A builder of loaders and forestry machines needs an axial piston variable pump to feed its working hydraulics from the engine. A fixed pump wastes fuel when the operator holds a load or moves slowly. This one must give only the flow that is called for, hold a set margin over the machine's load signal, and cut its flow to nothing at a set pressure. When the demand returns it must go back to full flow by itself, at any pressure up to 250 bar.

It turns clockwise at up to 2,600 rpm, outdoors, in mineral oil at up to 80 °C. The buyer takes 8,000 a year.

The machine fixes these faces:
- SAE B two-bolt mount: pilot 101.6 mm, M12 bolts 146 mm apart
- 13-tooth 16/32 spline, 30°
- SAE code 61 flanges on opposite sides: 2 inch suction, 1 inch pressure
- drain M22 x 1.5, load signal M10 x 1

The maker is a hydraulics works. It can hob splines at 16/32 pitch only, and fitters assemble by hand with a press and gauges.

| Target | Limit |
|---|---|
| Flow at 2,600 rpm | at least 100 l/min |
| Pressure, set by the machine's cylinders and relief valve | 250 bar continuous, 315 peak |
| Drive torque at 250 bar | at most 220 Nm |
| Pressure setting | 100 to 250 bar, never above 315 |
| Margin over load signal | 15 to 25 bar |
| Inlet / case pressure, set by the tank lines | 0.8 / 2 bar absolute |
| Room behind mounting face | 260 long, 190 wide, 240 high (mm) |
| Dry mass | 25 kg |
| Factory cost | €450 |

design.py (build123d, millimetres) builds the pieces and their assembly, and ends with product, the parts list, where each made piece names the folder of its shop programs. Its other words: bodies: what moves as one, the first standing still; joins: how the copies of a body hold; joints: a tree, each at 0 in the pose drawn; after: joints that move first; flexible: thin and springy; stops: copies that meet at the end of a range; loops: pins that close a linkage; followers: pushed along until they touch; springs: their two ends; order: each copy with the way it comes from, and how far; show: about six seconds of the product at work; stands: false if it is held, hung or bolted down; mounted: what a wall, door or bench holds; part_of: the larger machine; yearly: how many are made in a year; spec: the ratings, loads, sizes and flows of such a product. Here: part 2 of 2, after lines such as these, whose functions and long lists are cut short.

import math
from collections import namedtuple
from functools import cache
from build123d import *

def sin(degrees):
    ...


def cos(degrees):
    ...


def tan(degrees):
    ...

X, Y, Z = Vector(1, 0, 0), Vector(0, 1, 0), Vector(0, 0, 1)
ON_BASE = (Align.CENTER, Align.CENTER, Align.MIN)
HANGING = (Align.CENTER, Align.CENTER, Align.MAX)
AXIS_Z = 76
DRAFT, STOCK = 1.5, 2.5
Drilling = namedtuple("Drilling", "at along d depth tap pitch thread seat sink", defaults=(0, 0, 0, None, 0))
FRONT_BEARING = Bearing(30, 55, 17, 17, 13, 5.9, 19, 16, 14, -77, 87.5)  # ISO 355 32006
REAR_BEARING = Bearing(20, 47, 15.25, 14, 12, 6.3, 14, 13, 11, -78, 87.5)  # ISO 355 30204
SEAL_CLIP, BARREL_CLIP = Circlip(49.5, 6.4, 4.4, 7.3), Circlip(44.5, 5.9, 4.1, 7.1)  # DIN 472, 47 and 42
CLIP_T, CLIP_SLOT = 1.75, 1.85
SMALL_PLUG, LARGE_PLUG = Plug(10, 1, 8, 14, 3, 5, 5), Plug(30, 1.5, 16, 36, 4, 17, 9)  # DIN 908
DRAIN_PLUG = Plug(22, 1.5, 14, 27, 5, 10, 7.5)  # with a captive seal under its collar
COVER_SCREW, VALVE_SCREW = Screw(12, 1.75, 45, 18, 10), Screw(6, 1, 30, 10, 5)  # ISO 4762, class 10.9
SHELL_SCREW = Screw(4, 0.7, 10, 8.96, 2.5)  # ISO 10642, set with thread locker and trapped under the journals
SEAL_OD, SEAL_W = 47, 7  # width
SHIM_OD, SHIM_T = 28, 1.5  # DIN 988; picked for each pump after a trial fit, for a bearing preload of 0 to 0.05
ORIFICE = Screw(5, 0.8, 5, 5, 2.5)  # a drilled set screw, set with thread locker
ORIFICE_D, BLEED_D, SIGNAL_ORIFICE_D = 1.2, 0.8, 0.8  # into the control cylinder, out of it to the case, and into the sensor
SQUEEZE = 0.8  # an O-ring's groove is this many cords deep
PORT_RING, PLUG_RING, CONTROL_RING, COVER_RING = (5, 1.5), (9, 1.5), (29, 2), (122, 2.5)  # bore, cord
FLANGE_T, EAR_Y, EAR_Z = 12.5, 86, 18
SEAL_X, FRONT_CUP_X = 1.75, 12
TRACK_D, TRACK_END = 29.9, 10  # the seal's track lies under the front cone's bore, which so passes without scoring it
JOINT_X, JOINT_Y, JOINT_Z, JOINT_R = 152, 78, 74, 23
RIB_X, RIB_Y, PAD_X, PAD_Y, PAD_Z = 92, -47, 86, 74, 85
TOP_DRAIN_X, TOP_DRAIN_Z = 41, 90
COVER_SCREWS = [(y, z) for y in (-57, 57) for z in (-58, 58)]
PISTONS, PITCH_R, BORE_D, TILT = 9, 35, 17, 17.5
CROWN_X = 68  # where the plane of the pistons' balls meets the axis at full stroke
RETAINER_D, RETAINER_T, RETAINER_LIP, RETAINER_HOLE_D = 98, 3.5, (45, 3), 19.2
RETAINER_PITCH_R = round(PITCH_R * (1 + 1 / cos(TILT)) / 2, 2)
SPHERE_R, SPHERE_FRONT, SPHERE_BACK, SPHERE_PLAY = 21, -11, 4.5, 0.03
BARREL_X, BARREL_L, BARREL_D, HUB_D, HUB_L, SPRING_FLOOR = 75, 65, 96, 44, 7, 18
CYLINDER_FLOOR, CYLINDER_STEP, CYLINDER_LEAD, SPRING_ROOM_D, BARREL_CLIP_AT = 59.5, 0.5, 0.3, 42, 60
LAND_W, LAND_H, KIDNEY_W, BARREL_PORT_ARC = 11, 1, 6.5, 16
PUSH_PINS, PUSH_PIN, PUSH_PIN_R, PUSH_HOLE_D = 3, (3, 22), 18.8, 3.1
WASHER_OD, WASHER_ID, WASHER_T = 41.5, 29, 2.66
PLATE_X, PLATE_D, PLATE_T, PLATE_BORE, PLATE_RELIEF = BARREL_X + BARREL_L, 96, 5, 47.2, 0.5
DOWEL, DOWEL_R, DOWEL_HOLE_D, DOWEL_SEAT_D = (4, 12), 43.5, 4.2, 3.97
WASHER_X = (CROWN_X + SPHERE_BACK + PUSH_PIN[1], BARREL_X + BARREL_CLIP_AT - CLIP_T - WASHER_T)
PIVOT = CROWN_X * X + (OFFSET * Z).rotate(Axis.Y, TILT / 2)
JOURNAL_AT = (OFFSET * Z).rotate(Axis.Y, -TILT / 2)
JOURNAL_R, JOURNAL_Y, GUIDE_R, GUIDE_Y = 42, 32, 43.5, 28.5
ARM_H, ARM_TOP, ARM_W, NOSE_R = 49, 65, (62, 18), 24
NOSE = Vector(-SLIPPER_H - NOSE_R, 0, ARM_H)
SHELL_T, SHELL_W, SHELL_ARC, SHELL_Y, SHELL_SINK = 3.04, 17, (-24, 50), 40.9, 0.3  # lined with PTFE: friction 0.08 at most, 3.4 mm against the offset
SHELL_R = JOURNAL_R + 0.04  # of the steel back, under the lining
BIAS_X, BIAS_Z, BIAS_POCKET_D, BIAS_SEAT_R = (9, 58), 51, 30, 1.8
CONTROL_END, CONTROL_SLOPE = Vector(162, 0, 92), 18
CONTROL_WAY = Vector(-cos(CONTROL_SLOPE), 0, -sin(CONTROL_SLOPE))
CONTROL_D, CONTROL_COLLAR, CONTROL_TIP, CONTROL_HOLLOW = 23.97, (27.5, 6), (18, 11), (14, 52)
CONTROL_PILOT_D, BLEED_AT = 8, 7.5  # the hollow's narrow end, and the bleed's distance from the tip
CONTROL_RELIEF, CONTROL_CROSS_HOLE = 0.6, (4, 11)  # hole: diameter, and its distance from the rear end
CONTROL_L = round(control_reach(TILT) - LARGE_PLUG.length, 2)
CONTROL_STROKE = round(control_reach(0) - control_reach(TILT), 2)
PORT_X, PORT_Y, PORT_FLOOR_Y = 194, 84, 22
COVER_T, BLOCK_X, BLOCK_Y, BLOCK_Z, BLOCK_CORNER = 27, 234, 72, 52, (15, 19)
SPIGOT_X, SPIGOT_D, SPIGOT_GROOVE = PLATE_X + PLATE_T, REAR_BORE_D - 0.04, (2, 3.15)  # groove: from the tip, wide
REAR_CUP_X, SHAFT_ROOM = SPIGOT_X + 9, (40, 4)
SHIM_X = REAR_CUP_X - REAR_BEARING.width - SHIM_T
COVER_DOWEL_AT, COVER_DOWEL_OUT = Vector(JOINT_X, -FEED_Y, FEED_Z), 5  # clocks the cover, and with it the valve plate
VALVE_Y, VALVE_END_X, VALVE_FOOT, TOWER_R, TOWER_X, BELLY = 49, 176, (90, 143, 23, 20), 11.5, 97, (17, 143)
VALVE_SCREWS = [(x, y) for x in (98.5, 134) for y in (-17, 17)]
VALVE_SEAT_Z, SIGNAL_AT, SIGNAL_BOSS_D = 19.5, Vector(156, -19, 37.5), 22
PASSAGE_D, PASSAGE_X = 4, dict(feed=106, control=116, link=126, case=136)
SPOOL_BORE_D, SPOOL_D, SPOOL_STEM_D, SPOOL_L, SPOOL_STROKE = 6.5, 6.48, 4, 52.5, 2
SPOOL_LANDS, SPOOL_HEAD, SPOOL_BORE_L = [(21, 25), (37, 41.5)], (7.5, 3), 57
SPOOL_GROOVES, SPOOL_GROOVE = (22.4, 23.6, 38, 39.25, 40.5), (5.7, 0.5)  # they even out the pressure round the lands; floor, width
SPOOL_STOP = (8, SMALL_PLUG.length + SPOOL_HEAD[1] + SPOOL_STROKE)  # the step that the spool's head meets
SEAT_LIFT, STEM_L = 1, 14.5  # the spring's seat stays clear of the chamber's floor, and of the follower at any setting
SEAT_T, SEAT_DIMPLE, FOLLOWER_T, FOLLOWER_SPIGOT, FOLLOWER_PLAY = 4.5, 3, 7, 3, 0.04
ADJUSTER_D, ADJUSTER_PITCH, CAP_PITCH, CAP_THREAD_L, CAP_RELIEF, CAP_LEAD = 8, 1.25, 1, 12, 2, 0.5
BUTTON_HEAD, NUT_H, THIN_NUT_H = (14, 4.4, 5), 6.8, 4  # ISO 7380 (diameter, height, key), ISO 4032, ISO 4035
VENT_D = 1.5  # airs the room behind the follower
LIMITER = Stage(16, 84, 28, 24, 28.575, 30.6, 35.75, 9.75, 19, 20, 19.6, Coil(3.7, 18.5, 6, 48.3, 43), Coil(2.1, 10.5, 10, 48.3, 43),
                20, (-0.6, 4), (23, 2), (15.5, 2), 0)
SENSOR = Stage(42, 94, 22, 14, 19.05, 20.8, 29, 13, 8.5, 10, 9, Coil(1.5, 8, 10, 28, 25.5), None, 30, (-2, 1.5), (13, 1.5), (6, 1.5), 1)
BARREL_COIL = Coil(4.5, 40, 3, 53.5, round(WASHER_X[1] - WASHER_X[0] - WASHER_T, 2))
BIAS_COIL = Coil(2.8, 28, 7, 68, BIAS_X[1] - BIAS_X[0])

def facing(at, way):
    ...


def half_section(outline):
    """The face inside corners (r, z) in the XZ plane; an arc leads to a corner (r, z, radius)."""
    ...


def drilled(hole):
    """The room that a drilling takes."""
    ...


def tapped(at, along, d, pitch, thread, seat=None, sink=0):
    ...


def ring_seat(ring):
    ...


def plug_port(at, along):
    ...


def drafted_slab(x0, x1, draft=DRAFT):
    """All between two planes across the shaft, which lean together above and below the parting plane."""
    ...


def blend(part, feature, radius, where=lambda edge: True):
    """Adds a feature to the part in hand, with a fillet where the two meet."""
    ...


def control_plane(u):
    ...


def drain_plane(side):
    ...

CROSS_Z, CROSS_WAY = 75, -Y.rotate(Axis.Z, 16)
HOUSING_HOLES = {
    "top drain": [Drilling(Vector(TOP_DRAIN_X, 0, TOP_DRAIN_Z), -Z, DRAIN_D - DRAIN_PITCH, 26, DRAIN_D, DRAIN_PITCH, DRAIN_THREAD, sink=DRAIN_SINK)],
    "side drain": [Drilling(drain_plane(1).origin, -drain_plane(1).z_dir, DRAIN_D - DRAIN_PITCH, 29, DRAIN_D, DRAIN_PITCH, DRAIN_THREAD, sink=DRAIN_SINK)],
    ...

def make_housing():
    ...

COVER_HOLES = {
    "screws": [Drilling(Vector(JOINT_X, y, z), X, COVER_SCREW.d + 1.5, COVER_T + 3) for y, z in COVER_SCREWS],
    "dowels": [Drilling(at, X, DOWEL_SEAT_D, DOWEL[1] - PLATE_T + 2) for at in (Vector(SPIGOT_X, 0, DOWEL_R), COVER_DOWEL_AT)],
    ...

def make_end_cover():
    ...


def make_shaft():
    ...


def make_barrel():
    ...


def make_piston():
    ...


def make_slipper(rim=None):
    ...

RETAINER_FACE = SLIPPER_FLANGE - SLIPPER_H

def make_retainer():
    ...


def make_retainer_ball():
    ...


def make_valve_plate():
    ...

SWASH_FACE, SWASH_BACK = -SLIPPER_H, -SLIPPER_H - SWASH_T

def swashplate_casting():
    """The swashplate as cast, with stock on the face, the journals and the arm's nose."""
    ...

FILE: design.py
def make_swashplate():
    with BuildPart() as swash:
        add(swashplate_casting())
        split(bisect_by=Plane.YZ.offset(SWASH_FACE), keep=Keep.BOTTOM)
        for side in (-1, 1):
            with BuildSketch(facing(JOURNAL_AT + side * JOURNAL_Y * Y, Y * side)):
                Circle(2 * JOURNAL_R)
                Circle(JOURNAL_R, mode=Mode.SUBTRACT)
            extrude(amount=30, mode=Mode.SUBTRACT)
        with BuildSketch(Plane.XZ):
            with Locations((NOSE.X, NOSE.Z)):
                Rectangle(NOSE_R + 1, NOSE_R + 3, align=Align.MIN)
                Circle(NOSE_R, mode=Mode.SUBTRACT)
        extrude(amount=ARM_W[0] / 2, both=True, mode=Mode.SUBTRACT)
    return swash.part


def make_cradle_shell():
    with BuildPart() as shell:
        with BuildSketch(Plane.XY.rotated((0, SHELL_ARC[0], 0))):
            with Locations((-SHELL_R, 0)):
                Rectangle(SHELL_T, SHELL_W, align=(Align.MAX, Align.CENTER))
        revolve(axis=Axis.Y, revolution_arc=SHELL_ARC[1] - SHELL_ARC[0])
        with Locations(facing((-SHELL_R + 1, 0, 0), X)):
            CounterSinkHole(SHELL_SCREW.d / 2 + 0.2, SHELL_SCREW.head / 2 + SHELL_SINK + 1, counter_sink_angle=90)
    return shell.part


def control_piston_outline(stock=0):
    """Tip, shank, grinding relief and collar."""
    r, tip, collar, out = CONTROL_D / 2 + stock, CONTROL_TIP[0] / 2, CONTROL_L - CONTROL_COLLAR[1], CONTROL_COLLAR[0] / 2
    relief = CONTROL_D / 2 - CONTROL_RELIEF
    return [(tip, 0), (tip, CONTROL_TIP[1] - 2), (r, CONTROL_TIP[1] + 2), (r, collar - 3), (relief, collar - 1.5), (relief, collar - CONTROL_RELIEF),
            (relief + CONTROL_RELIEF, collar, CONTROL_RELIEF), (out, collar), (out, CONTROL_L)]


CONTROL_PILOT = Drilling(CONTROL_L * Z, -Z, CONTROL_PILOT_D, CONTROL_L - BLEED_AT + 1)
BLEED = Drilling(Vector(0, CONTROL_TIP[0] / 2, BLEED_AT), -Y, BLEED_D, (CONTROL_TIP[0] - CONTROL_PILOT_D) / 2 + 0.5)


def make_control_piston():
    with BuildPart() as piston:
        revolve(half_section([(0, 0), *control_piston_outline(), (0, CONTROL_L)]).face(), Axis.Z)
        add(drilled(Drilling(CONTROL_L * Z, -Z, *CONTROL_HOLLOW)), mode=Mode.SUBTRACT)
        add([drilled(CONTROL_PILOT), drilled(BLEED)], mode=Mode.SUBTRACT)
        with Locations(facing((0, 0, CONTROL_L - CONTROL_CROSS_HOLE[1]), Y)):
            Hole(CONTROL_CROSS_HOLE[0] / 2)
    return piston.part


# The plugged port opens into the sensor's spring chamber, for a gauge; the far one takes the load signal, through an orifice
SIGNAL_PORTS = [plug_port(SIGNAL_AT, Y), tapped(SIGNAL_AT - 2 * SIGNAL_AT.Y * Y, -Y, SMALL_PLUG.d, SMALL_PLUG.pitch, SMALL_PLUG.length + 0.5)]


def spool_x(stage):
    return stage.face + SMALL_PLUG.length


def chamber_x(stage):
    return stage.face + SPOOL_BORE_L


def valve_foot():
    x0, x1, wide, high = VALVE_FOOT
    with BuildPart() as foot:
        with BuildSketch(Plane.XZ):
            with Locations((x0 - 0.5, -STOCK)):
                Rectangle(x1 - x0 + 1, high + STOCK + 0.8, align=Align.MIN)
        extrude(amount=wide, both=True, taper=DRAFT)
        fillet(foot.edges().filter_by(lambda e: abs(e.center().Y) > wide - 1 and abs(e.center().Z - high / 2) < 3), 7.5)
        for side in (-1, 1):  # a waist between the screws
            with BuildSketch(Plane.XY.offset(-2 * STOCK)):
                with Locations(((x0 + x1) / 2, side * (wide + 4))):
                    SlotOverall(x1 - x0 - 24, 14)
            extrude(amount=2 * high, mode=Mode.SUBTRACT)
    return foot.part


@cache
def valve_casting():
    """The compensator's body as cast, with stock on the faces that are machined."""
    end = VALVE_END_X + 2
    with BuildPart() as body:
        with BuildSketch(Plane.YZ.offset(TOWER_X)):
            with Locations((0, (LIMITER.z + SENSOR.z) / 2)):
                SlotCenterToCenter(SENSOR.z - LIMITER.z, 2 * TOWER_R, rotation=90)
        extrude(amount=end - TOWER_X)
        fillet(body.faces().sort_by(Axis.X)[0].edges(), 4)
        add(Rot(90, 0, 0) * drafted_slab(TOWER_X + 0.02, 2 * end), mode=Mode.INTERSECT)
        for port in SIGNAL_PORTS:
            with Locations(facing(port.at, port.along).offset(-2)):
                boss = Cone(SIGNAL_BOSS_D / 2 - 2, SIGNAL_BOSS_D / 2 + 1, 16, align=ON_BASE, mode=Mode.PRIVATE)
            blend(body, boss, 2)
        belly = half_section([(0, BELLY[1] - 8), (TOWER_R - 1, BELLY[1] - 8), (BELLY[0], BELLY[1] + 4), (BELLY[0], end), (0, end)]).face()
        revolve(facing(LIMITER.z * Z, X) * belly, Axis(LIMITER.z * Z, X))
        blend(body, valve_foot(), 2)
        for stage in (LIMITER, SENSOR):
            with Locations(facing((stage.face - 2, 0, stage.z), X)):
                nose = Cone(SMALL_PLUG.collar / 2 + 0.5, stage.nose / 2, TOWER_X + 4 - stage.face + 2, align=ON_BASE, mode=Mode.PRIVATE)
            add(nose & Rot(90, 0, 0) * drafted_slab(stage.face - 1.9, end))
        add(Rot(90, 0, 0) * drafted_slab(0, end - 0.05), mode=Mode.INTERSECT)
    return body.part


ORIFICE_PORT = tapped((PASSAGE_X["control"], 0, 0), Z, ORIFICE.d, ORIFICE.pitch, ORIFICE.length + 3.5)
VALVE_HOLES = {
    "screws": [Drilling(Vector(x, y, 0), Z, VALVE_SCREW.d + 0.6, VALVE_FOOT[3] + 2) for x, y in VALVE_SCREWS],
    # Each passage goes on past the bore, so that its oil presses on the spool from both sides
    "passages": [Drilling(Vector(x, 0, 0), Z, PASSAGE_D, (LIMITER if name == "control" else SENSOR).z + PASSAGE_D, seat=ring_seat(PORT_RING))
                 for name, x in PASSAGE_X.items()],
    "pilots": [Drilling(Vector(x, 0, 0), Z, ORIFICE_PORT.d, ORIFICE_PORT.depth) for name, x in PASSAGE_X.items() if name != "control"],
    "orifice": [ORIFICE_PORT],
    "plugs": [plug_port((stage.face, 0, stage.z), X) for stage in (LIMITER, SENSOR)],
    "spools": [Drilling(Vector(stage.face, 0, stage.z), X, SPOOL_BORE_D, SPOOL_BORE_L + 1) for stage in (LIMITER, SENSOR)],
    "caps": [tapped((VALVE_END_X, 0, stage.z), -X, stage.thread, CAP_PITCH, CAP_THREAD_L + 2, ring_seat(stage.cap_ring)) for stage in (LIMITER, SENSOR)],
    "signal": SIGNAL_PORTS,
    "gauge way": [Drilling(SIGNAL_AT, Y, PASSAGE_D, -SIGNAL_AT.Y)],
    "signal orifice": [Drilling(SIGNAL_PORTS[1].at - (SIGNAL_PORTS[1].depth + 2) * Y, -Y, SIGNAL_ORIFICE_D, 5)],
}


def make_valve_body():
    with BuildPart() as body:
        add(valve_casting())
        split(bisect_by=Plane.XY)
        split(bisect_by=Plane.YZ.offset(VALVE_END_X), keep=Keep.BOTTOM)
        with Locations(*[facing(port.at, -port.along) for port in SIGNAL_PORTS + VALVE_HOLES["plugs"]]):
            Cylinder(SIGNAL_BOSS_D / 2, 3, align=ON_BASE, mode=Mode.SUBTRACT)
        with Locations(*[(x, y, VALVE_SEAT_Z) for x, y in VALVE_SCREWS]):
            Cylinder(VALVE_SCREW.head / 2 + 0.25, 30, align=ON_BASE, mode=Mode.SUBTRACT)
        for stage in (LIMITER, SENSOR):
            with Locations(facing((chamber_x(stage), 0, stage.z), X)):
                Cylinder(stage.chamber / 2, 40, align=ON_BASE, mode=Mode.SUBTRACT)
            with Locations(facing((stage.face, 0, stage.z), X)):
                Cylinder(SPOOL_STOP[0] / 2, SPOOL_STOP[1], align=ON_BASE, mode=Mode.SUBTRACT)
        add([drilled(hole) for holes in VALVE_HOLES.values() for hole in holes], mode=Mode.SUBTRACT)
    return body.part


def spool_outline(stock=0):
    stem, r = SPOOL_STEM_D / 2, SPOOL_D / 2 + stock
    lands = [corner for a, b in SPOOL_LANDS for corner in ((stem, a), (r, a), (r, b), (stem, b))]
    head = [(1.5, 0), (SPOOL_HEAD[0] / 2, 0.8), (SPOOL_HEAD[0] / 2, SPOOL_HEAD[1]), (stem, SPOOL_HEAD[1])]
    return [*head, *lands, (stem, SPOOL_L - stem + 0.5), (0.5, SPOOL_L)]


def make_spool():
    with BuildPart() as spool:
        revolve(half_section([(0, 0), *spool_outline(), (0, SPOOL_L)]).face(), Axis.Z)
        with Locations(*[(0, 0, z) for z in SPOOL_GROOVES]):
            Cylinder(SPOOL_D, SPOOL_GROOVE[1], mode=Mode.SUBTRACT)
            Cylinder(SPOOL_GROOVE[0] / 2, SPOOL_GROOVE[1])
    return spool.part


def seat_x(stage):
    return chamber_x(stage) + SEAT_LIFT


def spring_x(stage):
    return seat_x(stage) + SEAT_T


def guide_r(stage):
    coil = stage.inner or stage.coil
    return coil.od / 2 - coil.wire - 0.3


def seat_outline(stage):
    """A flange, and a stem that guides the spring."""
    r, end = stage.flange / 2, SEAT_T + STEM_L
    return [(r, 0), (r, SEAT_T), (guide_r(stage), SEAT_T), (guide_r(stage), end - 0.5), (guide_r(stage) - 0.5, end)]


def make_spring_seat(stage):
    with BuildPart() as seat:
        revolve(half_section([(0, SEAT_DIMPLE), (SEAT_DIMPLE, 0), *seat_outline(stage), (0, seat_outline(stage)[-1][1])]).face(), Axis.Z)
    return seat.part


def follower_groove(stage):
    """Floor diameter and width of the groove for the O-ring and its back-up ring."""
    cord = stage.follower_ring[1]
    return stage.bore - 2 * SQUEEZE * cord, {1.5: 2.15, 2: 2.65}[cord] + stage.back_up


def make_follower(stage):
    floor, width = follower_groove(stage)
    with BuildPart() as follower:
        Cylinder(stage.bore / 2 - FOLLOWER_PLAY, FOLLOWER_T, align=ON_BASE)
        with Locations((0, 0, FOLLOWER_T / 2)):
            Cylinder(stage.bore, width, mode=Mode.SUBTRACT)
            Cylinder(floor / 2, width)
        Cylinder(guide_r(stage), FOLLOWER_SPIGOT, align=HANGING)
    return follower.part


def cap_outline(stage):
    """The hexagon's corners are turned off, so that each cap screws in past the other."""
    r, relief, corner = stage.thread / 2, stage.thread / 2 - 0.8 * CAP_PITCH, stage.corners / 2
    flat = stage.hexagon / 2 - 0.5
    return [(r - 1.2, -CAP_THREAD_L), (r, 1.2 - CAP_THREAD_L), (r, -CAP_RELIEF), (relief, -CAP_RELIEF), (relief, 0), (corner, 0),
            (corner, stage.cap_l - corner + flat), (flat, stage.cap_l)]


def cap_vent(stage):
    way = Y.rotate(Axis.Z, -60)
    return Drilling(way * stage.hexagon / 2 + (stage.cap_l - stage.cap_wall - VENT_D) * Z, -way, VENT_D, (stage.hexagon - stage.bore) / 2 + 0.5)


def make_cap(stage):
    with BuildPart() as cap:
        revolve(half_section([(0, -CAP_THREAD_L), *cap_outline(stage), (0, stage.cap_l)]).face(), Axis.Z)
        with BuildSketch():
            RegularPolygon(stage.hexagon / 2, 6, major_radius=False)
        extrude(amount=stage.cap_l, both=True, mode=Mode.INTERSECT)
        with Locations((0, 0, stage.cap_l - stage.cap_wall)):
            Cylinder(stage.bore / 2, 50, align=HANGING, mode=Mode.SUBTRACT)
        with Locations((0, 0, -CAP_THREAD_L)):  # lead-in for the follower's O-ring
            Cone(stage.bore / 2 + CAP_LEAD, stage.bore / 2, 3 * CAP_LEAD, align=ON_BASE, mode=Mode.SUBTRACT)
        Hole(ADJUSTER_D / 2)
        add(drilled(cap_vent(stage)), mode=Mode.SUBTRACT)
    return cap.part


def make_tube(od, bore, length):
    with BuildPart() as tube:
        Cylinder(od / 2, length, align=ON_BASE)
        Hole(bore / 2)
    return tube.part


def make_spring(coil):
    return make_tube(coil.od, coil.od - 2 * coil.wire, coil.fitted)


def make_spring_washer():
    return make_tube(WASHER_OD, WASHER_ID, WASHER_T)


def make_back_up_ring(stage):
    with BuildPart() as ring:
        add(make_tube(stage.bore, follower_groove(stage)[0], stage.back_up))
        with Locations(Rot(60, 0, 0)):  # a scarf cut, by which it opens over the follower
            Box(stage.bore, 0.1, stage.bore, align=(Align.MIN, Align.CENTER, Align.CENTER), mode=Mode.SUBTRACT)
    return ring.part


def make_cup(b):
    with BuildPart() as cup:
        Cylinder(b.od / 2, b.cup, align=ON_BASE)
        fillet(cup.edges().filter_by(GeomType.CIRCLE).sort_by(Axis.Z)[0], 1)
        Cone(0.04 - b.apex * tan(b.angle), 0.04 + (b.cup - b.apex) * tan(b.angle), b.cup, align=ON_BASE, mode=Mode.SUBTRACT)
    return cup.part


def make_cone(b):
    """The inner ring with its rollers."""
    taper, long = b.angle - b.lean, 0.68 * b.cone
    low, high = b.width - 0.87 * b.cone, b.width - 0.19 * b.cone
    small, large = [(z - b.apex) * tan(b.lean - taper) + 0.05 for z in (low, high)]
    ribs = small + 0.12 * b.roller, large + 0.35 * b.roller
    with BuildPart() as cone:
        revolve(half_section([(b.bore / 2, b.width - b.cone), (ribs[0], b.width - b.cone), (ribs[0], low), (small, low), (large, high),
                              (ribs[1], high), (ribs[1], b.width), (b.bore / 2 + 1, b.width), (b.bore / 2, b.width - 1, -1)]).face(), Axis.Z)
        with Locations(*[Rot(0, 0, 360 * k / b.rollers) * Pos(0, 0, b.apex) * Rot(0, b.lean, 0) * Pos(0, 0, b.middle) for k in range(b.rollers)]):
            Cone((b.middle - long / 2) * tan(taper), (b.middle + long / 2) * tan(taper), long)
    return cone.part


def make_shaft_seal():
    r, out = TRACK_D / 2, SEAL_OD / 2
    case = [(out - 0.6, 0), (out, 0.7), (out, SEAL_W - 0.7), (out - 0.6, SEAL_W), (out - 2.2, SEAL_W), (out - 2.2, 2)]
    lips = [(r + 2, 2), (r + 2.4, SEAL_W - 0.4), (r + 1.6, SEAL_W - 0.4), (r, 5), (r + 1.4, 2), (r, 0.7), (r, 0.3), (r + 1.5, 0)]
    with BuildPart() as seal:
        revolve(half_section(case + lips).face(), Axis.Z)
    return seal.part


def make_circlip(clip):
    outer, eye = clip.groove / 2, 2.5
    reach, across = outer - clip.lug + eye, clip.gap / 2 + eye
    turn = math.degrees(math.asin(across / reach))
    with BuildPart() as ring:
        with BuildSketch():
            Circle(outer + clip.band)
            with Locations((0, -0.2 * clip.band)):
                Circle(outer - 0.8 * clip.band, mode=Mode.SUBTRACT)
            with Locations(Rot(0, 0, turn) * Pos(-clip.gap / 4, -outer)):
                Rectangle(2 * eye + clip.gap / 2, 2 * clip.lug)
            mirror(about=Plane.YZ)
            Circle(outer, mode=Mode.INTERSECT)
            Rectangle(clip.gap, 2 * outer, align=(Align.CENTER, Align.MAX), mode=Mode.SUBTRACT)
            with Locations(*[(side * across, -reach * cos(turn)) for side in (-1, 1)]):
                Circle(eye / 2, mode=Mode.SUBTRACT)
        extrude(amount=CLIP_T)
    return ring.part


def key_socket(top, key, depth):
    with BuildPart() as socket:
        with BuildSketch(Plane.XY.offset(top)):
            RegularPolygon(key / 2, 6, major_radius=False)
        extrude(amount=-depth)
    return socket.part


def make_plug(p):
    r, neck = p.d / 2, p.d / 2 - 0.8 * p.pitch
    with BuildPart() as plug:
        revolve(half_section([(0, -p.length), (r - 0.7 * p.pitch, -p.length), (r, 0.7 * p.pitch - p.length), (r, -1.5 * p.pitch), (neck, -1.5 * p.pitch),
                              (neck, 0), (p.collar / 2, 0), (p.collar / 2, p.height - 0.5), (p.collar / 2 - 0.5, p.height), (0, p.height)]).face(), Axis.Z)
        add(key_socket(p.height, p.key, p.socket), mode=Mode.SUBTRACT)
    return plug.part


def make_cap_screw(s):
    with BuildPart() as screw:
        Cylinder(s.head / 2, s.d, align=ON_BASE)
        chamfer(screw.edges().group_by(Axis.Z)[-1], s.d / 10)
        Cylinder(s.d / 2, s.length, align=HANGING)
        add(key_socket(s.d, s.key, 0.55 * s.d), mode=Mode.SUBTRACT)
    return screw.part


def make_countersunk_screw(s):
    with BuildPart() as screw:
        Cone(s.d / 2, s.head / 2, (s.head - s.d) / 2, align=HANGING)
        Cylinder(s.d / 2, s.length, align=HANGING)
        add(key_socket(0, s.key, 1.3), mode=Mode.SUBTRACT)
    return screw.part


def make_adjuster(stage):
    with BuildPart() as screw:
        Cylinder(ADJUSTER_D / 2, stage.screw, align=HANGING)
        chamfer(screw.edges().filter_by(GeomType.CIRCLE), 0.6)
        add(key_socket(0, ADJUSTER_D / 2, 5), mode=Mode.SUBTRACT)
    return screw.part


def make_button_screw(stage):
    d, height, key = BUTTON_HEAD
    with BuildPart() as screw:
        revolve(half_section([(0, 0), (d / 2, 0), (d / 2, 0.7), (0.6 * key, height, -d / 2), (0, height)]).face(), Axis.Z)
        Cylinder(ADJUSTER_D / 2, stage.screw, align=HANGING)
        chamfer(screw.edges().filter_by(GeomType.CIRCLE).sort_by(Axis.Z)[0], 0.6)
        add(key_socket(height, key, 2.6), mode=Mode.SUBTRACT)
    return screw.part


def make_orifice():
    with BuildPart() as screw:
        Cylinder(ORIFICE.d / 2, ORIFICE.length, align=HANGING)
        chamfer(screw.edges().filter_by(GeomType.CIRCLE), 0.4)
        add(key_socket(0, ORIFICE.key, ORIFICE.length / 2), mode=Mode.SUBTRACT)
        Hole(ORIFICE_D / 2)
    return screw.part


def make_lock_nut(height):
    with BuildPart() as nut:
        Cylinder(7.5, height, align=ON_BASE)
        chamfer(nut.edges().filter_by(GeomType.CIRCLE), 0.9)
        with BuildSketch():
            RegularPolygon(6.5, 6, major_radius=False, rotation=30)
        extrude(amount=height, mode=Mode.INTERSECT)
        Hole(ADJUSTER_D / 2)
    return nut.part


def make_pin(d, length):
    with BuildPart() as pin:
        Cylinder(d / 2, length, align=ON_BASE)
        chamfer(pin.edges().filter_by(GeomType.CIRCLE), d / 10)
    return pin.part


def make_o_ring(bore, cord):
    with BuildPart() as ring:
        Torus((bore + cord) / 2, cord / 2)
    return ring.part


# Places in the pump
PUMP = Pos(0, 0, AXIS_Z)
VALVE = PUMP * Pos(0, VALVE_Y, PAD_Z)
SWASH = PUMP * Pos(CROWN_X, 0, 0) * Rot(0, TILT, 0)
ALONG = Rot(0, 90, 0)  # a turned piece's z along the shaft, its x downward
PISTON_ANGLES = [360 * k / PISTONS for k in range(PISTONS)]
BALLS = [Vector(CROWN_X - PITCH_R * cos(a) * tan(TILT), PITCH_R * sin(a), AXIS_Z - PITCH_R * cos(a)) for a in PISTON_ANGLES]
STAGES = {"Limiter": LIMITER, "Sensor": SENSOR}


def on_shaft(x, y=0, z=0):
    return PUMP * Pos(x, y, z) * ALONG


def in_valve(stage, x):
    return VALVE * Pos(x, 0, stage.z) * ALONG


def follower_x(stage):
    return spring_x(stage) + stage.coil.fitted


def mouth(hole):
    return Location(facing(hole.at, -hole.along))


def sunk(ring):
    return Pos(0, 0, -SQUEEZE * ring[1] / 2)


PLUG_PLACES = [*[VALVE * mouth(h) for h in (*VALVE_HOLES["plugs"], SIGNAL_PORTS[0])],
               PUMP * mouth(HOUSING_HOLES["cross plug"][0]), PUMP * mouth(COVER_HOLES["drop plug"][0])]
PORT_RING_PLACES = [*[VALVE * mouth(h) for h in VALVE_HOLES["passages"]], PUMP * mouth(COVER_HOLES["feed"][0])]

if __name__ == "__main__":
    piston, slipper, shell, washer, spool = make_piston(), make_slipper(), make_cradle_shell(), make_spring_washer(), make_spool()
    cover_screw, valve_screw, shell_screw = make_cap_screw(COVER_SCREW), make_cap_screw(VALVE_SCREW), make_countersunk_screw(SHELL_SCREW)
    plug, plug_ring, port_ring = make_plug(SMALL_PLUG), make_o_ring(*PLUG_RING), make_o_ring(*PORT_RING)
    push_pin, dowel = make_pin(*PUSH_PIN), make_pin(*DOWEL)
    control = PUMP * Location(control_plane(0))
    assembly = Compound(children=[
        PUMP * make_housing(),  # Housing-1
        PUMP * make_end_cover(),  # End cover-1
        *[on_shaft(JOINT_X + COVER_T, y, z) * cover_screw for y, z in COVER_SCREWS],  # Cover screw
        on_shaft(SPIGOT_X + SPIGOT_GROOVE[0] + SPIGOT_GROOVE[1] / 2) * make_o_ring(*COVER_RING),  # Cover O-ring-1
        on_shaft(0) * make_shaft(),  # Shaft-1
        on_shaft(SEAL_X) * make_shaft_seal(),  # Shaft seal-1
        on_shaft(SEAL_X - CLIP_T) * Rot(0, 0, 70) * make_circlip(SEAL_CLIP),  # Seal circlip-1
        on_shaft(FRONT_CUP_X) * make_cup(FRONT_BEARING),  # Front bearing cup-1
        on_shaft(FRONT_CUP_X) * make_cone(FRONT_BEARING),  # Front bearing cone-1
        on_shaft(REAR_CUP_X) * Rot(180, 0, 0) * make_cup(REAR_BEARING),  # Rear bearing cup-1
        on_shaft(REAR_CUP_X) * Rot(180, 0, 0) * make_cone(REAR_BEARING),  # Rear bearing cone-1
        on_shaft(SHIM_X) * make_tube(SHIM_OD, REAR_BEARING.bore + 0.1, SHIM_T),  # Shim-1
        SWASH * make_swashplate(),  # Swashplate-1
        *[PUMP * Pos(PIVOT + y * Y) * shell for y in (-SHELL_Y, SHELL_Y)],  # Cradle shell
        *[on_shaft(PIVOT.X - SHELL_R - SHELL_SINK, y, PIVOT.Z) * shell_screw for y in (-SHELL_Y, SHELL_Y)],  # Shell screw
        on_shaft(BIAS_X[0], 0, BIAS_Z) * make_spring(BIAS_COIL),  # Bias spring-1
        control * Pos(0, 0, -LARGE_PLUG.length - CONTROL_L) * make_control_piston(),  # Control piston-1
        control * make_plug(LARGE_PLUG),  # Control plug-1
        control * sunk(CONTROL_RING) * make_o_ring(*CONTROL_RING),  # Control O-ring-1
        PUMP * mouth(HOUSING_HOLES["side drain"][0]) * make_plug(DRAIN_PLUG),  # Drain plug-1
        on_shaft(BARREL_X) * make_barrel(),  # Barrel-1
        *[Pos(ball) * ALONG * piston for ball in BALLS],  # Piston
        *[Pos(ball) * Rot(0, TILT, 0) * ALONG * slipper for ball in BALLS],  # Slipper
        SWASH * ALONG * make_retainer(),  # Retainer-1
        on_shaft(CROWN_X) * make_retainer_ball(),  # Retainer ball-1
        *[on_shaft(CROWN_X + SPHERE_BACK) * place * push_pin for place in PolarLocations(PUSH_PIN_R, PUSH_PINS)],  # Push pin
        *[on_shaft(x) * washer for x in WASHER_X],  # Spring washer
        on_shaft(WASHER_X[0] + WASHER_T) * make_spring(BARREL_COIL),  # Barrel spring-1
        on_shaft(WASHER_X[1] + WASHER_T) * make_circlip(BARREL_CLIP),  # Barrel circlip-1
        on_shaft(PLATE_X) * make_valve_plate(),  # Valve plate-1
        on_shaft(PLATE_X + 1, 0, DOWEL_R) * dowel,  # Dowel-1
        on_shaft(*(COVER_DOWEL_AT - COVER_DOWEL_OUT * X)) * dowel,  # Dowel-2
        VALVE * make_valve_body(),  # Valve body-1
        *[VALVE * Pos(x, y, VALVE_SEAT_Z) * valve_screw for x, y in VALVE_SCREWS],  # Valve screw
        VALVE * mouth(ORIFICE_PORT) * Pos(0, 0, -2) * make_orifice(),  # Control orifice-1
        *[place * sunk(PORT_RING) * port_ring for place in PORT_RING_PLACES],  # Port O-ring
        *[place * plug for place in PLUG_PLACES],  # Plug
        *[place * sunk(PLUG_RING) * plug_ring for place in PLUG_PLACES],  # Plug O-ring
        *[in_valve(s, spool_x(s)) * spool for s in STAGES.values()],  # Spool
        in_valve(LIMITER, seat_x(LIMITER)) * make_spring_seat(LIMITER),  # Limiter seat-1
        in_valve(SENSOR, seat_x(SENSOR)) * make_spring_seat(SENSOR),  # Sensor seat-1
        in_valve(LIMITER, spring_x(LIMITER)) * make_spring(LIMITER.coil),  # Limiter spring-1
        in_valve(LIMITER, spring_x(LIMITER)) * make_spring(LIMITER.inner),  # Limiter inner spring-1
        in_valve(SENSOR, spring_x(SENSOR)) * make_spring(SENSOR.coil),  # Sensor spring-1
        in_valve(LIMITER, follower_x(LIMITER)) * make_follower(LIMITER),  # Limiter follower-1
        in_valve(SENSOR, follower_x(SENSOR)) * make_follower(SENSOR),  # Sensor follower-1
        in_valve(LIMITER, follower_x(LIMITER) + FOLLOWER_T / 2) * make_o_ring(*LIMITER.follower_ring),  # Limiter follower O-ring-1
        in_valve(SENSOR, follower_x(SENSOR) + (FOLLOWER_T - SENSOR.back_up) / 2) * make_o_ring(*SENSOR.follower_ring),  # Sensor follower O-ring-1
        in_valve(SENSOR, follower_x(SENSOR) + (FOLLOWER_T + follower_groove(SENSOR)[1]) / 2 - SENSOR.back_up) * make_back_up_ring(SENSOR),  # Back-up ring-1
        in_valve(LIMITER, VALVE_END_X) * Rot(0, 0, 30) * make_cap(LIMITER),  # Limiter cap-1
        in_valve(SENSOR, VALVE_END_X) * Rot(0, 0, 30) * make_cap(SENSOR),  # Sensor cap-1
        in_valve(LIMITER, VALVE_END_X) * sunk(LIMITER.cap_ring) * make_o_ring(*LIMITER.cap_ring),  # Limiter cap O-ring-1
        in_valve(SENSOR, VALVE_END_X) * sunk(SENSOR.cap_ring) * make_o_ring(*SENSOR.cap_ring),  # Sensor cap O-ring-1
        in_valve(LIMITER, follower_x(LIMITER) + FOLLOWER_T + LIMITER.screw) * make_button_screw(LIMITER),  # Limiter screw-1
        in_valve(SENSOR, follower_x(SENSOR) + FOLLOWER_T + SENSOR.screw) * make_adjuster(SENSOR),  # Sensor screw-1
        in_valve(LIMITER, VALVE_END_X + LIMITER.cap_l) * make_lock_nut(THIN_NUT_H),  # Thin lock nut-1
        in_valve(SENSOR, VALVE_END_X + SENSOR.cap_l) * make_lock_nut(NUT_H),  # Lock nut-1
    ])

BLUE = "#0f52a2 paint"
NUTS = {"Limiter": "Thin lock nut-1", "Sensor": "Lock nut-1"}
LIMITER_STOP = round(360 * LIMITER.turns[0])


def made(name, material, finish, **more):
    return {name: {"folder": name.lower().replace(" ", "_"), "material": material, "finish": finish, **more}}


def thread(male, d, pitch, start, end):
    return {"male": male, "d": d, "pitch": pitch, "from": start, "to": end}


def bought_plug(p, grams):
    return {"bought": f"screw plug DIN908 M{p.d}x{p.pitch}, steel, hexagon socket {p.key}", "material": "mild steel S235", "finish": BLUE,
            "grams": grams, "threads": [thread(True, p.d, p.pitch, [0, 0, -1.5 * p.pitch], [0, 0, -p.length])]}


def bought_bearing(name, number, b, grams):
    return {f"{name} bearing {part}": {"bought": f"taper roller bearing {number}, {b.bore} x {b.od} x {b.width}", "material": "bearing steel 100Cr6",
                                       "finish": "ground steel", "grams": g} for part, g in zip(("cup", "cone"), grams)}


def bought_ring(ring):
    return {"bought": f"ORING {ring[0]}x{ring[1]}", "material": "rubber NBR"}


def point(x, y=0, z=0):
    return [x, y, AXIS_Z + z]


def numbered(name, count):
    return [f"{name}-{k + 1}" for k in range(count)]


def put(copies, way, travel, **more):
    return {"put": [copies] if isinstance(copies, str) else copies, "from": way, "travel": travel, **more}


def stage_pieces(name, s):
    return {
        **made(f"{name} seat", "free-cutting steel 11SMnPb30", "steel"),
        **made(f"{name} spring", "spring steel", "steel"),
        **made(f"{name} follower", "free-cutting steel 11SMnPb30", "steel"),
        **made(f"{name} cap", "alloy steel 42CrMo4", "blackened steel",
               threads=[thread(True, s.thread, CAP_PITCH, [0, 0, -CAP_THREAD_L], [0, 0, -CAP_RELIEF]),
                        thread(False, ADJUSTER_D, ADJUSTER_PITCH, [0, 0, s.cap_l - s.cap_wall], [0, 0, s.cap_l])]),
        f"{name} follower O-ring": bought_ring(s.follower_ring),
        f"{name} cap O-ring": bought_ring(s.cap_ring),
        f"{name} screw": {"bought": f"{'ISO7380' if s is LIMITER else 'ISO4026'} M{ADJUSTER_D}x{s.screw}", "finish": "blackened steel"},
    }


def stage_joints(name, s):
    def joint(label, kind, on, part, x, ends, **more):
        return {"name": label, "type": kind, "on": on, "moves": f"{name} {part}", "at": in_valve(s, x).position, "axis": X, "range": ends, **more}

    screwed, standing_out = {"pitch": ADJUSTER_PITCH, "comes_out": True}, follower_x(s) + FOLLOWER_T + s.screw - VALVE_END_X - s.cap_l
    screw_off, nut_off = [360 * math.ceil(length / ADJUSTER_PITCH + 1) for length in (s.screw, standing_out)]
    headed, screw_in = s is LIMITER, round(360 * s.turns[0])
    return [
        joint(name.lower(), "slide", "frame", "spool", spool_x(s) + 30, [0, SPOOL_STROKE], holds_by="load"),
        joint(f"{name} seat", "slide", "frame", "seat", spring_x(s), [0, SPOOL_STROKE]),
        # The follower's ends, and the inner end of the sensor's screw, are the settings in use, found on a gauge
        joint(f"{name} follower", "slide", "frame", "follower", follower_x(s), [ADJUSTER_PITCH * n for n in s.turns]),
        joint(f"{name} setting", "screw", "frame", "screw", VALVE_END_X + s.cap_l - s.cap_wall / 2, [screw_in, screw_off], **screwed,
              after={f"{name} lock": -screw_in if headed else 360 - screw_in}, holds_by=[NUTS[name], f"{name} cap-1"]),
        joint(f"{name} lock", "screw", f"{name} screw", "nut", VALVE_END_X + s.cap_l + 2, [0, -screw_in if headed else nut_off],
              pitch=ADJUSTER_PITCH, comes_out=not headed),
    ]


def stage_springs(name):
    return [f"{name} inner spring-1"] * bool(STAGES[name].inner) + [f"{name} spring-1"]


def stage_steps(k, name):
    return [
        put(f"Spool-{k}", -X, 70), put(f"Plug O-ring-{k}", -X, 10), put(f"Plug-{k}", -X, 15),
        put(f"{name} seat-1", X, 50), *[put(spring, X, 50) for spring in stage_springs(name)],
        {"group": f"{name} cap", "steps": [
            {"put": [f"{name} follower-1"]}, *[put("Back-up ring-1", X, 10)] * bool(STAGES[name].back_up), put(f"{name} follower O-ring-1", -X, 10),
            put(f"{name} cap-1", X, 45), put(f"{name} cap O-ring-1", -X, 20)]},
        put(f"@{name} cap", X, 50),
    ]


NORMAL = X.rotate(Axis.Y, TILT)
CROWN_AT = Vector(point(CROWN_X))
NUMBERED_STAGES = [(k + 1, name, stage) for k, (name, stage) in enumerate(STAGES.items())]
NUMBERED_BALLS = list(enumerate(BALLS, 1))
RETAINER_HOLES = [(SWASH * ALONG * Pos(0, 0, RETAINER_FACE + RETAINER_T / 2) * p).position for p in PolarLocations(RETAINER_PITCH_R, PISTONS)]
IN_CYLINDER = [Vector(BARREL_X + CYLINDER_FLOOR - 3, ball.Y, ball.Z) for ball in BALLS]
IN_CONTROL, SIGNAL_MOUTH = CONTROL_END + AXIS_Z * Z + CONTROL_WAY * 25, (VALVE * Pos(SIGNAL_PORTS[1].at)).position
BAR, CASE_BAR, TORQUE = 250, 2, 179

product = {
    "name": "Variable axial piston pump",
    "yearly": 8000,
    "pieces": {
        **made("Housing", "cast iron GJL-300", BLUE),
        **made("End cover", "ductile iron", BLUE),
        **made("Valve body", "cast iron GJL-300", BLUE,
               threads=[thread(False, s.thread, CAP_PITCH, [VALVE_END_X, 0, s.z], [VALVE_END_X - CAP_THREAD_L - 2, 0, s.z]) for s in STAGES.values()]),
        **made("Shaft", "case-hardening steel 16MnCr5", "blackened steel"),
        **made("Swashplate", "ductile iron GJS-600", "ground steel"),
        **made("Cradle shell", "steel DC01", "dark grey PTFE"),
        **made("Barrel", "ductile iron GJS-600", "ground steel"),
        **made("Piston", "case-hardening steel 16MnCr5", "ground steel"),
        **made("Slipper", "bronze CuAl10", "bronze", set=True),
        **made("Retainer", "nitriding steel 31CrMoV9", "steel"),
        **made("Retainer ball", "bronze CuSn12", "bronze"),
        **made("Valve plate", "bronze CuAl10", "bronze"),
        **made("Spring washer", "steel C45", "steel"),
        **made("Barrel spring", "spring steel", "steel"),
        **made("Bias spring", "spring steel", "steel"),
        **made("Control piston", "case-hardening steel 16MnCr5", "ground steel"),
        **made("Spool", "case-hardening steel 16MnCr5", "ground steel"),
        **stage_pieces("Limiter", LIMITER),
        **made("Limiter inner spring", "spring steel", "steel"),
        **stage_pieces("Sensor", SENSOR),
        **bought_bearing("Front", 32006, FRONT_BEARING, (56, 114)),
        **bought_bearing("Rear", 30204, REAR_BEARING, (40, 80)),
        "Shaft seal": {"bought": "pressure shaft seal 30 x 47 x 7, short lip and dust lip, FKM, 5 bar", "material": "rubber FKM", "finish": "black rubber", "grams": 16},
        "Seal circlip": {"bought": "bore circlip DIN 472 47 x 1.75, groove 49.5 x 1.85", "material": "spring steel", "finish": "blackened steel", "grams": 6.5},
        "Barrel circlip": {"bought": "bore circlip DIN 472 42 x 1.75, groove 44.5 x 1.85", "material": "spring steel", "finish": "blackened steel", "grams": 5.4},
        "Shim": {"bought": "shim ring 20 x 28 x 1.5, steel, DIN 988, picked from a graded set of 0.9 to 1.7 in steps of 0.05",
                 "material": "steel strip, cold rolled", "finish": "steel", "grams": 3.5},
        "Control orifice": {"bought": "orifice screw M5 x 5, bore 1.2, hexagon socket 2.5", "material": "steel", "finish": "blackened steel", "grams": 0.6,
                            "threads": [thread(True, ORIFICE.d, ORIFICE.pitch, [0, 0, 0], [0, 0, -ORIFICE.length])]},
        "Back-up ring": {"bought": "split back-up ring 6.1 x 8.5 x 1, PTFE", "material": "PTFE", "finish": "white plastic", "grams": 0.06, "flexible": True},
        "Plug": bought_plug(SMALL_PLUG, 7.3),
        "Control plug": bought_plug(LARGE_PLUG, 96),
        "Drain plug": {**bought_plug(DRAIN_PLUG, 56), "bought": "screw plug M22x1.5 with captive NBR seal, steel, hexagon socket 10"},
        "Cover screw": {"bought": "ISO4762 M12x45", "finish": BLUE},
        "Valve screw": {"bought": "ISO4762 M6x30", "finish": BLUE},
        "Shell screw": {"bought": "ISO10642 M4x10"},
        "Lock nut": {"bought": "ISO4032 M8", "finish": "blackened steel"},
        "Thin lock nut": {"bought": "ISO4035 M8", "finish": "blackened steel"},
        "Push pin": {"bought": "ISO2338 3x22"},
        "Dowel": {"bought": "ISO2338 4x12"},
        "Cover O-ring": bought_ring(COVER_RING),
        "Control O-ring": bought_ring(CONTROL_RING),
        "Port O-ring": bought_ring(PORT_RING),
        "Plug O-ring": bought_ring(PLUG_RING),
    },
    "bodies": {
        "frame": ["Housing-1"],
        # The barrel floats on its spline, and its spring holds it on the valve plate
        "rotor": ["Shaft-1", "Front bearing cone-1", "Rear bearing cone-1", "Shim-1", "Barrel-1", "Barrel spring-1", "Barrel circlip-1", "Spring washer-2"],
        # Ball, pins and washer are loose, and only the spring keeps them together
        "hold-down": ["Retainer ball-1", *numbered("Push pin", PUSH_PINS), "Spring washer-1"],
        "swashplate": ["Swashplate-1"],
        "control piston": ["Control piston-1"],
        "retainer": ["Retainer-1"],
        **{f"piston {k}": [f"Piston-{k}"] for k, _ in NUMBERED_BALLS},
        **{f"slipper {k}": [f"Slipper-{k}"] for k, _ in NUMBERED_BALLS},
        **{f"{name} spool": [f"Spool-{k}"] for k, name, _ in NUMBERED_STAGES},
        **{f"{name} {part}": [f"{name} {part}-1"] for name in STAGES for part in ("seat", "screw")},
        "Limiter follower": ["Limiter follower-1", "Limiter follower O-ring-1"],
        "Sensor follower": ["Sensor follower-1", "Sensor follower O-ring-1", "Back-up ring-1"],
        **{f"{name} nut": [nut] for name, nut in NUTS.items()},
    },
    "joins": [["Front bearing cup-1", "Housing-1", "press"], ["Rear bearing cup-1", "End cover-1", "press"],
              ["Front bearing cone-1", "Shaft-1", "press"], ["Shaft seal-1", "Housing-1", "press"],
              ["Dowel-1", "End cover-1", "press"], ["Dowel-2", "End cover-1", "press"],
              ["Seal circlip-1", "Housing-1", "snap"], ["Barrel circlip-1", "Barrel-1", "snap"]],

    "joints": [
        {"name": "drive", "type": "hinge", "on": "frame", "moves": "rotor", "at": point(FRONT_CUP_X), "axis": X, "after": {"swash": 0}},
        {"name": "control", "type": "slide", "on": "frame", "moves": "control piston", "at": CONTROL_END + AXIS_Z * Z + CONTROL_WAY * 55,
         "axis": CONTROL_WAY, "range": [0, CONTROL_STROKE]},
        {"name": "swash", "type": "hinge", "on": "frame", "moves": "swashplate", "at": PIVOT + AXIS_Z * Z, "axis": Y, "range": [-TILT, 0], "after": {"drive": 0}},
        # The retainer is centred by its ball and dragged round by the slippers, which float in its holes and lie on the swashplate
        {"name": "retainer", "type": "turn-slide", "on": "swashplate", "moves": "retainer", "at": CROWN_AT, "axis": Z.rotate(Axis.Y, TILT), "about": NORMAL},
        {"name": "hold-down", "type": "slide", "on": "rotor", "moves": "hold-down", "at": CROWN_AT, "axis": X},
        *[{"name": f"stroke {k}", "type": "slide", "on": "rotor", "moves": f"piston {k}", "at": ball, "axis": X} for k, ball in NUMBERED_BALLS],
        {"name": "slipper 1", "type": "slide", "on": "retainer", "moves": "slipper 1", "at": BALLS[0], "axis": (BALLS[0] - CROWN_AT).normalized()},
        *[{"name": f"slipper {k}", "type": "turn-slide", "on": "retainer", "moves": f"slipper {k}", "at": CROWN_AT,
           "axis": (ball - CROWN_AT).normalized(), "about": NORMAL} for k, ball in NUMBERED_BALLS[1:]],
        *[joint for name, stage in STAGES.items() for joint in stage_joints(name, stage)],
    ],
    "loops": [*[{"type": "ball", "between": [f"slipper {k}", f"piston {k}"], "at": ball} for k, ball in NUMBERED_BALLS],
              {"type": "ball", "between": ["hold-down", "retainer"], "at": CROWN_AT}],
    "followers": [{"joint": "control", "between": ["Control piston-1", "Swashplate-1"], "toward": 1},
                  *[{"joint": f"{name} seat", "between": [f"{name} seat-1", f"Spool-{k}"], "toward": -1} for k, name, _ in NUMBERED_STAGES],
                  *[{"joint": f"{name} follower", "between": [f"{name} follower-1", f"{name} screw-1"], "toward": 1} for name in STAGES]],
    "stops": [
        {"joint": "control", "at": 0, "between": ["Control piston-1", "Control plug-1"]},
        {"joint": "control", "at": CONTROL_STROKE, "between": ["Control piston-1", "Housing-1"]},
        *[{"joint": name.lower(), "at": 0, "between": [f"Spool-{k}", f"Plug-{k}"]} for k, name, _ in NUMBERED_STAGES],
        *[{"joint": name.lower(), "at": SPOOL_STROKE, "between": [f"Spool-{k}", "Valve body-1"]} for k, name, _ in NUMBERED_STAGES],
        {"joint": "Limiter lock", "at": -LIMITER_STOP, "between": [NUTS["Limiter"], "Limiter screw-1"]},
        {"joint": "Limiter setting", "at": LIMITER_STOP, "between": [NUTS["Limiter"], "Limiter cap-1"]},
    ],
    "springs": [
        {"copy": "Barrel spring-1", "from": ["hold-down", point(WASHER_X[0] + WASHER_T)], "to": ["rotor", point(WASHER_X[1])]},
        {"copy": "Bias spring-1", "from": ["frame", point(BIAS_X[0], 0, BIAS_Z)], "to": ["swashplate", point(BIAS_X[1], 0, BIAS_Z)]},
        *[{"copy": spring, "from": [f"{name} seat", in_valve(s, spring_x(s)).position],
           "to": [f"{name} follower", in_valve(s, follower_x(s)).position]} for name, s in STAGES.items() for spring in stage_springs(name)],
    ],
    "order": [
        {"put": ["Housing-1"]},
        put("Front bearing cup-1", X, 170), put("Front bearing cone-1", X, 170),
        put(numbered("Cradle shell", 2), X, 170), put(numbered("Shell screw", 2), X, 170),
        {"put": ["Bias spring-1"], "path": [[25, 0, 0], [0, 0, -25], [150, 0, 0]]},
        {"put": ["Swashplate-1"], "path": [[10, 0, 0], [10, 0, -20], [35, 0, 0], [15, 0, 4], [100, 0, 0]]},
        put("Shaft-1", X, 220),  # pressed into the cone, which a sleeve through the seal's bore backs
        *[{"group": f"piston {k}", "steps": [{"put": [f"Piston-{k}"]}, put(f"Slipper-{k}", -NORMAL, 15)]} for k, _ in NUMBERED_BALLS],
        {"group": "pistons", "steps": [
            {"put": ["Retainer-1"]}, put("Retainer ball-1", NORMAL, 25),
            *[{"put": [f"@piston {k}"], "path": [hole - ball, X * -80]} for (k, ball), hole in zip(NUMBERED_BALLS, RETAINER_HOLES)]]},
        {"group": "rotating group", "steps": [
            {"put": ["Barrel-1"]}, put("Spring washer-1", X, 50), put("Barrel spring-1", X, 50), put("Spring washer-2", X, 20),
            put("Barrel circlip-1", X, 20), put(numbered("Push pin", PUSH_PINS), -X, 30), put("@pistons", -X, 70)]},
        put("@rotating group", X, 130),
        # The cover is first tried on over the thinnest shim and the end play measured; the shim that takes it up then goes in
        put("Shim-1", X, 35), put("Rear bearing cone-1", X, 35),
        {"group": "cover", "steps": [
            {"put": ["End cover-1"]}, put("Rear bearing cup-1", -X, 20), put(numbered("Dowel", 2), -X, 20), put("Valve plate-1", -X, 20),
            put("Cover O-ring-1", -X, 20), put("Port O-ring-5", -X, 20), put("Plug O-ring-5", Z, 10), put("Plug-5", Z, 15)]},
        put("@cover", X, 40), put(numbered("Cover screw", 4), X, 90),
        put("Shaft seal-1", -X, 60), put("Seal circlip-1", -X, 60),
        put("Control piston-1", -CONTROL_WAY, 100), put("Control O-ring-1", -CONTROL_WAY, 20), put("Control plug-1", -CONTROL_WAY, 30),
        put("Plug O-ring-4", -CROSS_WAY, 20), put("Plug-4", -CROSS_WAY, 25),
        put("Drain plug-1", drain_plane(1).z_dir, 30),
        {"group": "compensator", "steps": [
            {"put": ["Valve body-1"]},  # the short cap goes in first: the long one stands out past it, and so takes a socket too
            *[step for k, name, _ in reversed(NUMBERED_STAGES) for step in stage_steps(k, name)],
            {"group": "adjuster", "steps": [{"put": ["Limiter screw-1"]}, put(NUTS["Limiter"], -X, 25)]}, put("@adjuster", X, 35),
            put("Sensor screw-1", X, 35), put(NUTS["Sensor"], X, 20), put("Control orifice-1", -Z, 15),
            put("Plug O-ring-3", -Y, 10), put("Plug-3", -Y, 15), put(numbered("Port O-ring", 4), -Z, 10)]},
        put("@compensator", Z, 60), put(numbered("Valve screw", 4), Z, 70),
    ],
    "show": [{"move": {"drive": 720, "swash": 0}, "seconds": 2.5, "steady": True},
             {"move": {"drive": 1080, "limiter": SPOOL_STROKE, "swash": -TILT}, "seconds": 1.5, "steady": True},
             {"move": {"drive": 1440, "limiter": 0, "swash": 0}, "seconds": 1.5, "steady": True}],
    "spec": {
        "size": [None, 2 * EAR_Y, None], "grams": 24000,
        "mates": [["Housing-1", "SAE B pump", point(0), -X],
                  ["End cover-1", "flange port 2", point(PORT_X, -PORT_Y), -Y], ["End cover-1", "flange port 1", point(PORT_X, PORT_Y), Y],
                  *[["Housing-1", "M22x1.5", h.at + AXIS_Z * Z, -h.along] for h in HOUSING_HOLES["top drain"]],
                  ["Valve body-1", "M10x1", SIGNAL_MOUTH, Y]],
        "work": [{"drive": "drive", "by": "motor", "out": "stroke 1", "travel": round(2 * PITCH_R * tan(TILT), 1),
                  "newtons": round(BAR * math.pi * BORE_D ** 2 / 40), "rated": 1000 * TORQUE}],
        # The housing's room sees the case pressure only, but its drillings and control cylinder the full pressure
        "loads": [{"joint": "drive", "newton_metres": TORQUE}, {"in": "Housing-1", "bar": CASE_BAR},
                  *[{"in": copy, "bar": BAR} for copy in ("Barrel-1", "End cover-1", "Valve body-1")]],
        "flows": [{"of": "mineral oil", "bar": 1, "in": point(PORT_X, 2 - PORT_Y), "out": IN_CYLINDER[-2], "bore": KIDNEY_W},
                  {"of": "mineral oil", "bar": BAR, "in": IN_CYLINDER[2], "out": point(PORT_X, PORT_Y - 2), "bore": KIDNEY_W},
                  *[{"of": "mineral oil", "bar": BAR, "in": point(PORT_X, PORT_Y - 2), "out": IN_CONTROL, "open": {spool: SPOOL_STROKE}, "shut": {spool: 0}}
                    for spool in ("limiter", "sensor")],
                  {"of": "mineral oil", "bar": CASE_BAR, "in": IN_CONTROL, "out": point(TOP_DRAIN_X, 0, TOP_DRAIN_Z - 2),
                   "open": {"limiter": 0}, "shut": {"limiter": SPOOL_STROKE}},
                  {"of": "mineral oil", "bar": BAR, "in": SIGNAL_MOUTH - 2 * Y, "out": in_valve(SENSOR, chamber_x(SENSOR) + SEAT_LIFT / 2).position + 4 * Z}],
    },
    "stands": False,
    "mounted": ["Housing-1"],
    "part_of": "hydraulic system of a mobile machine",
}
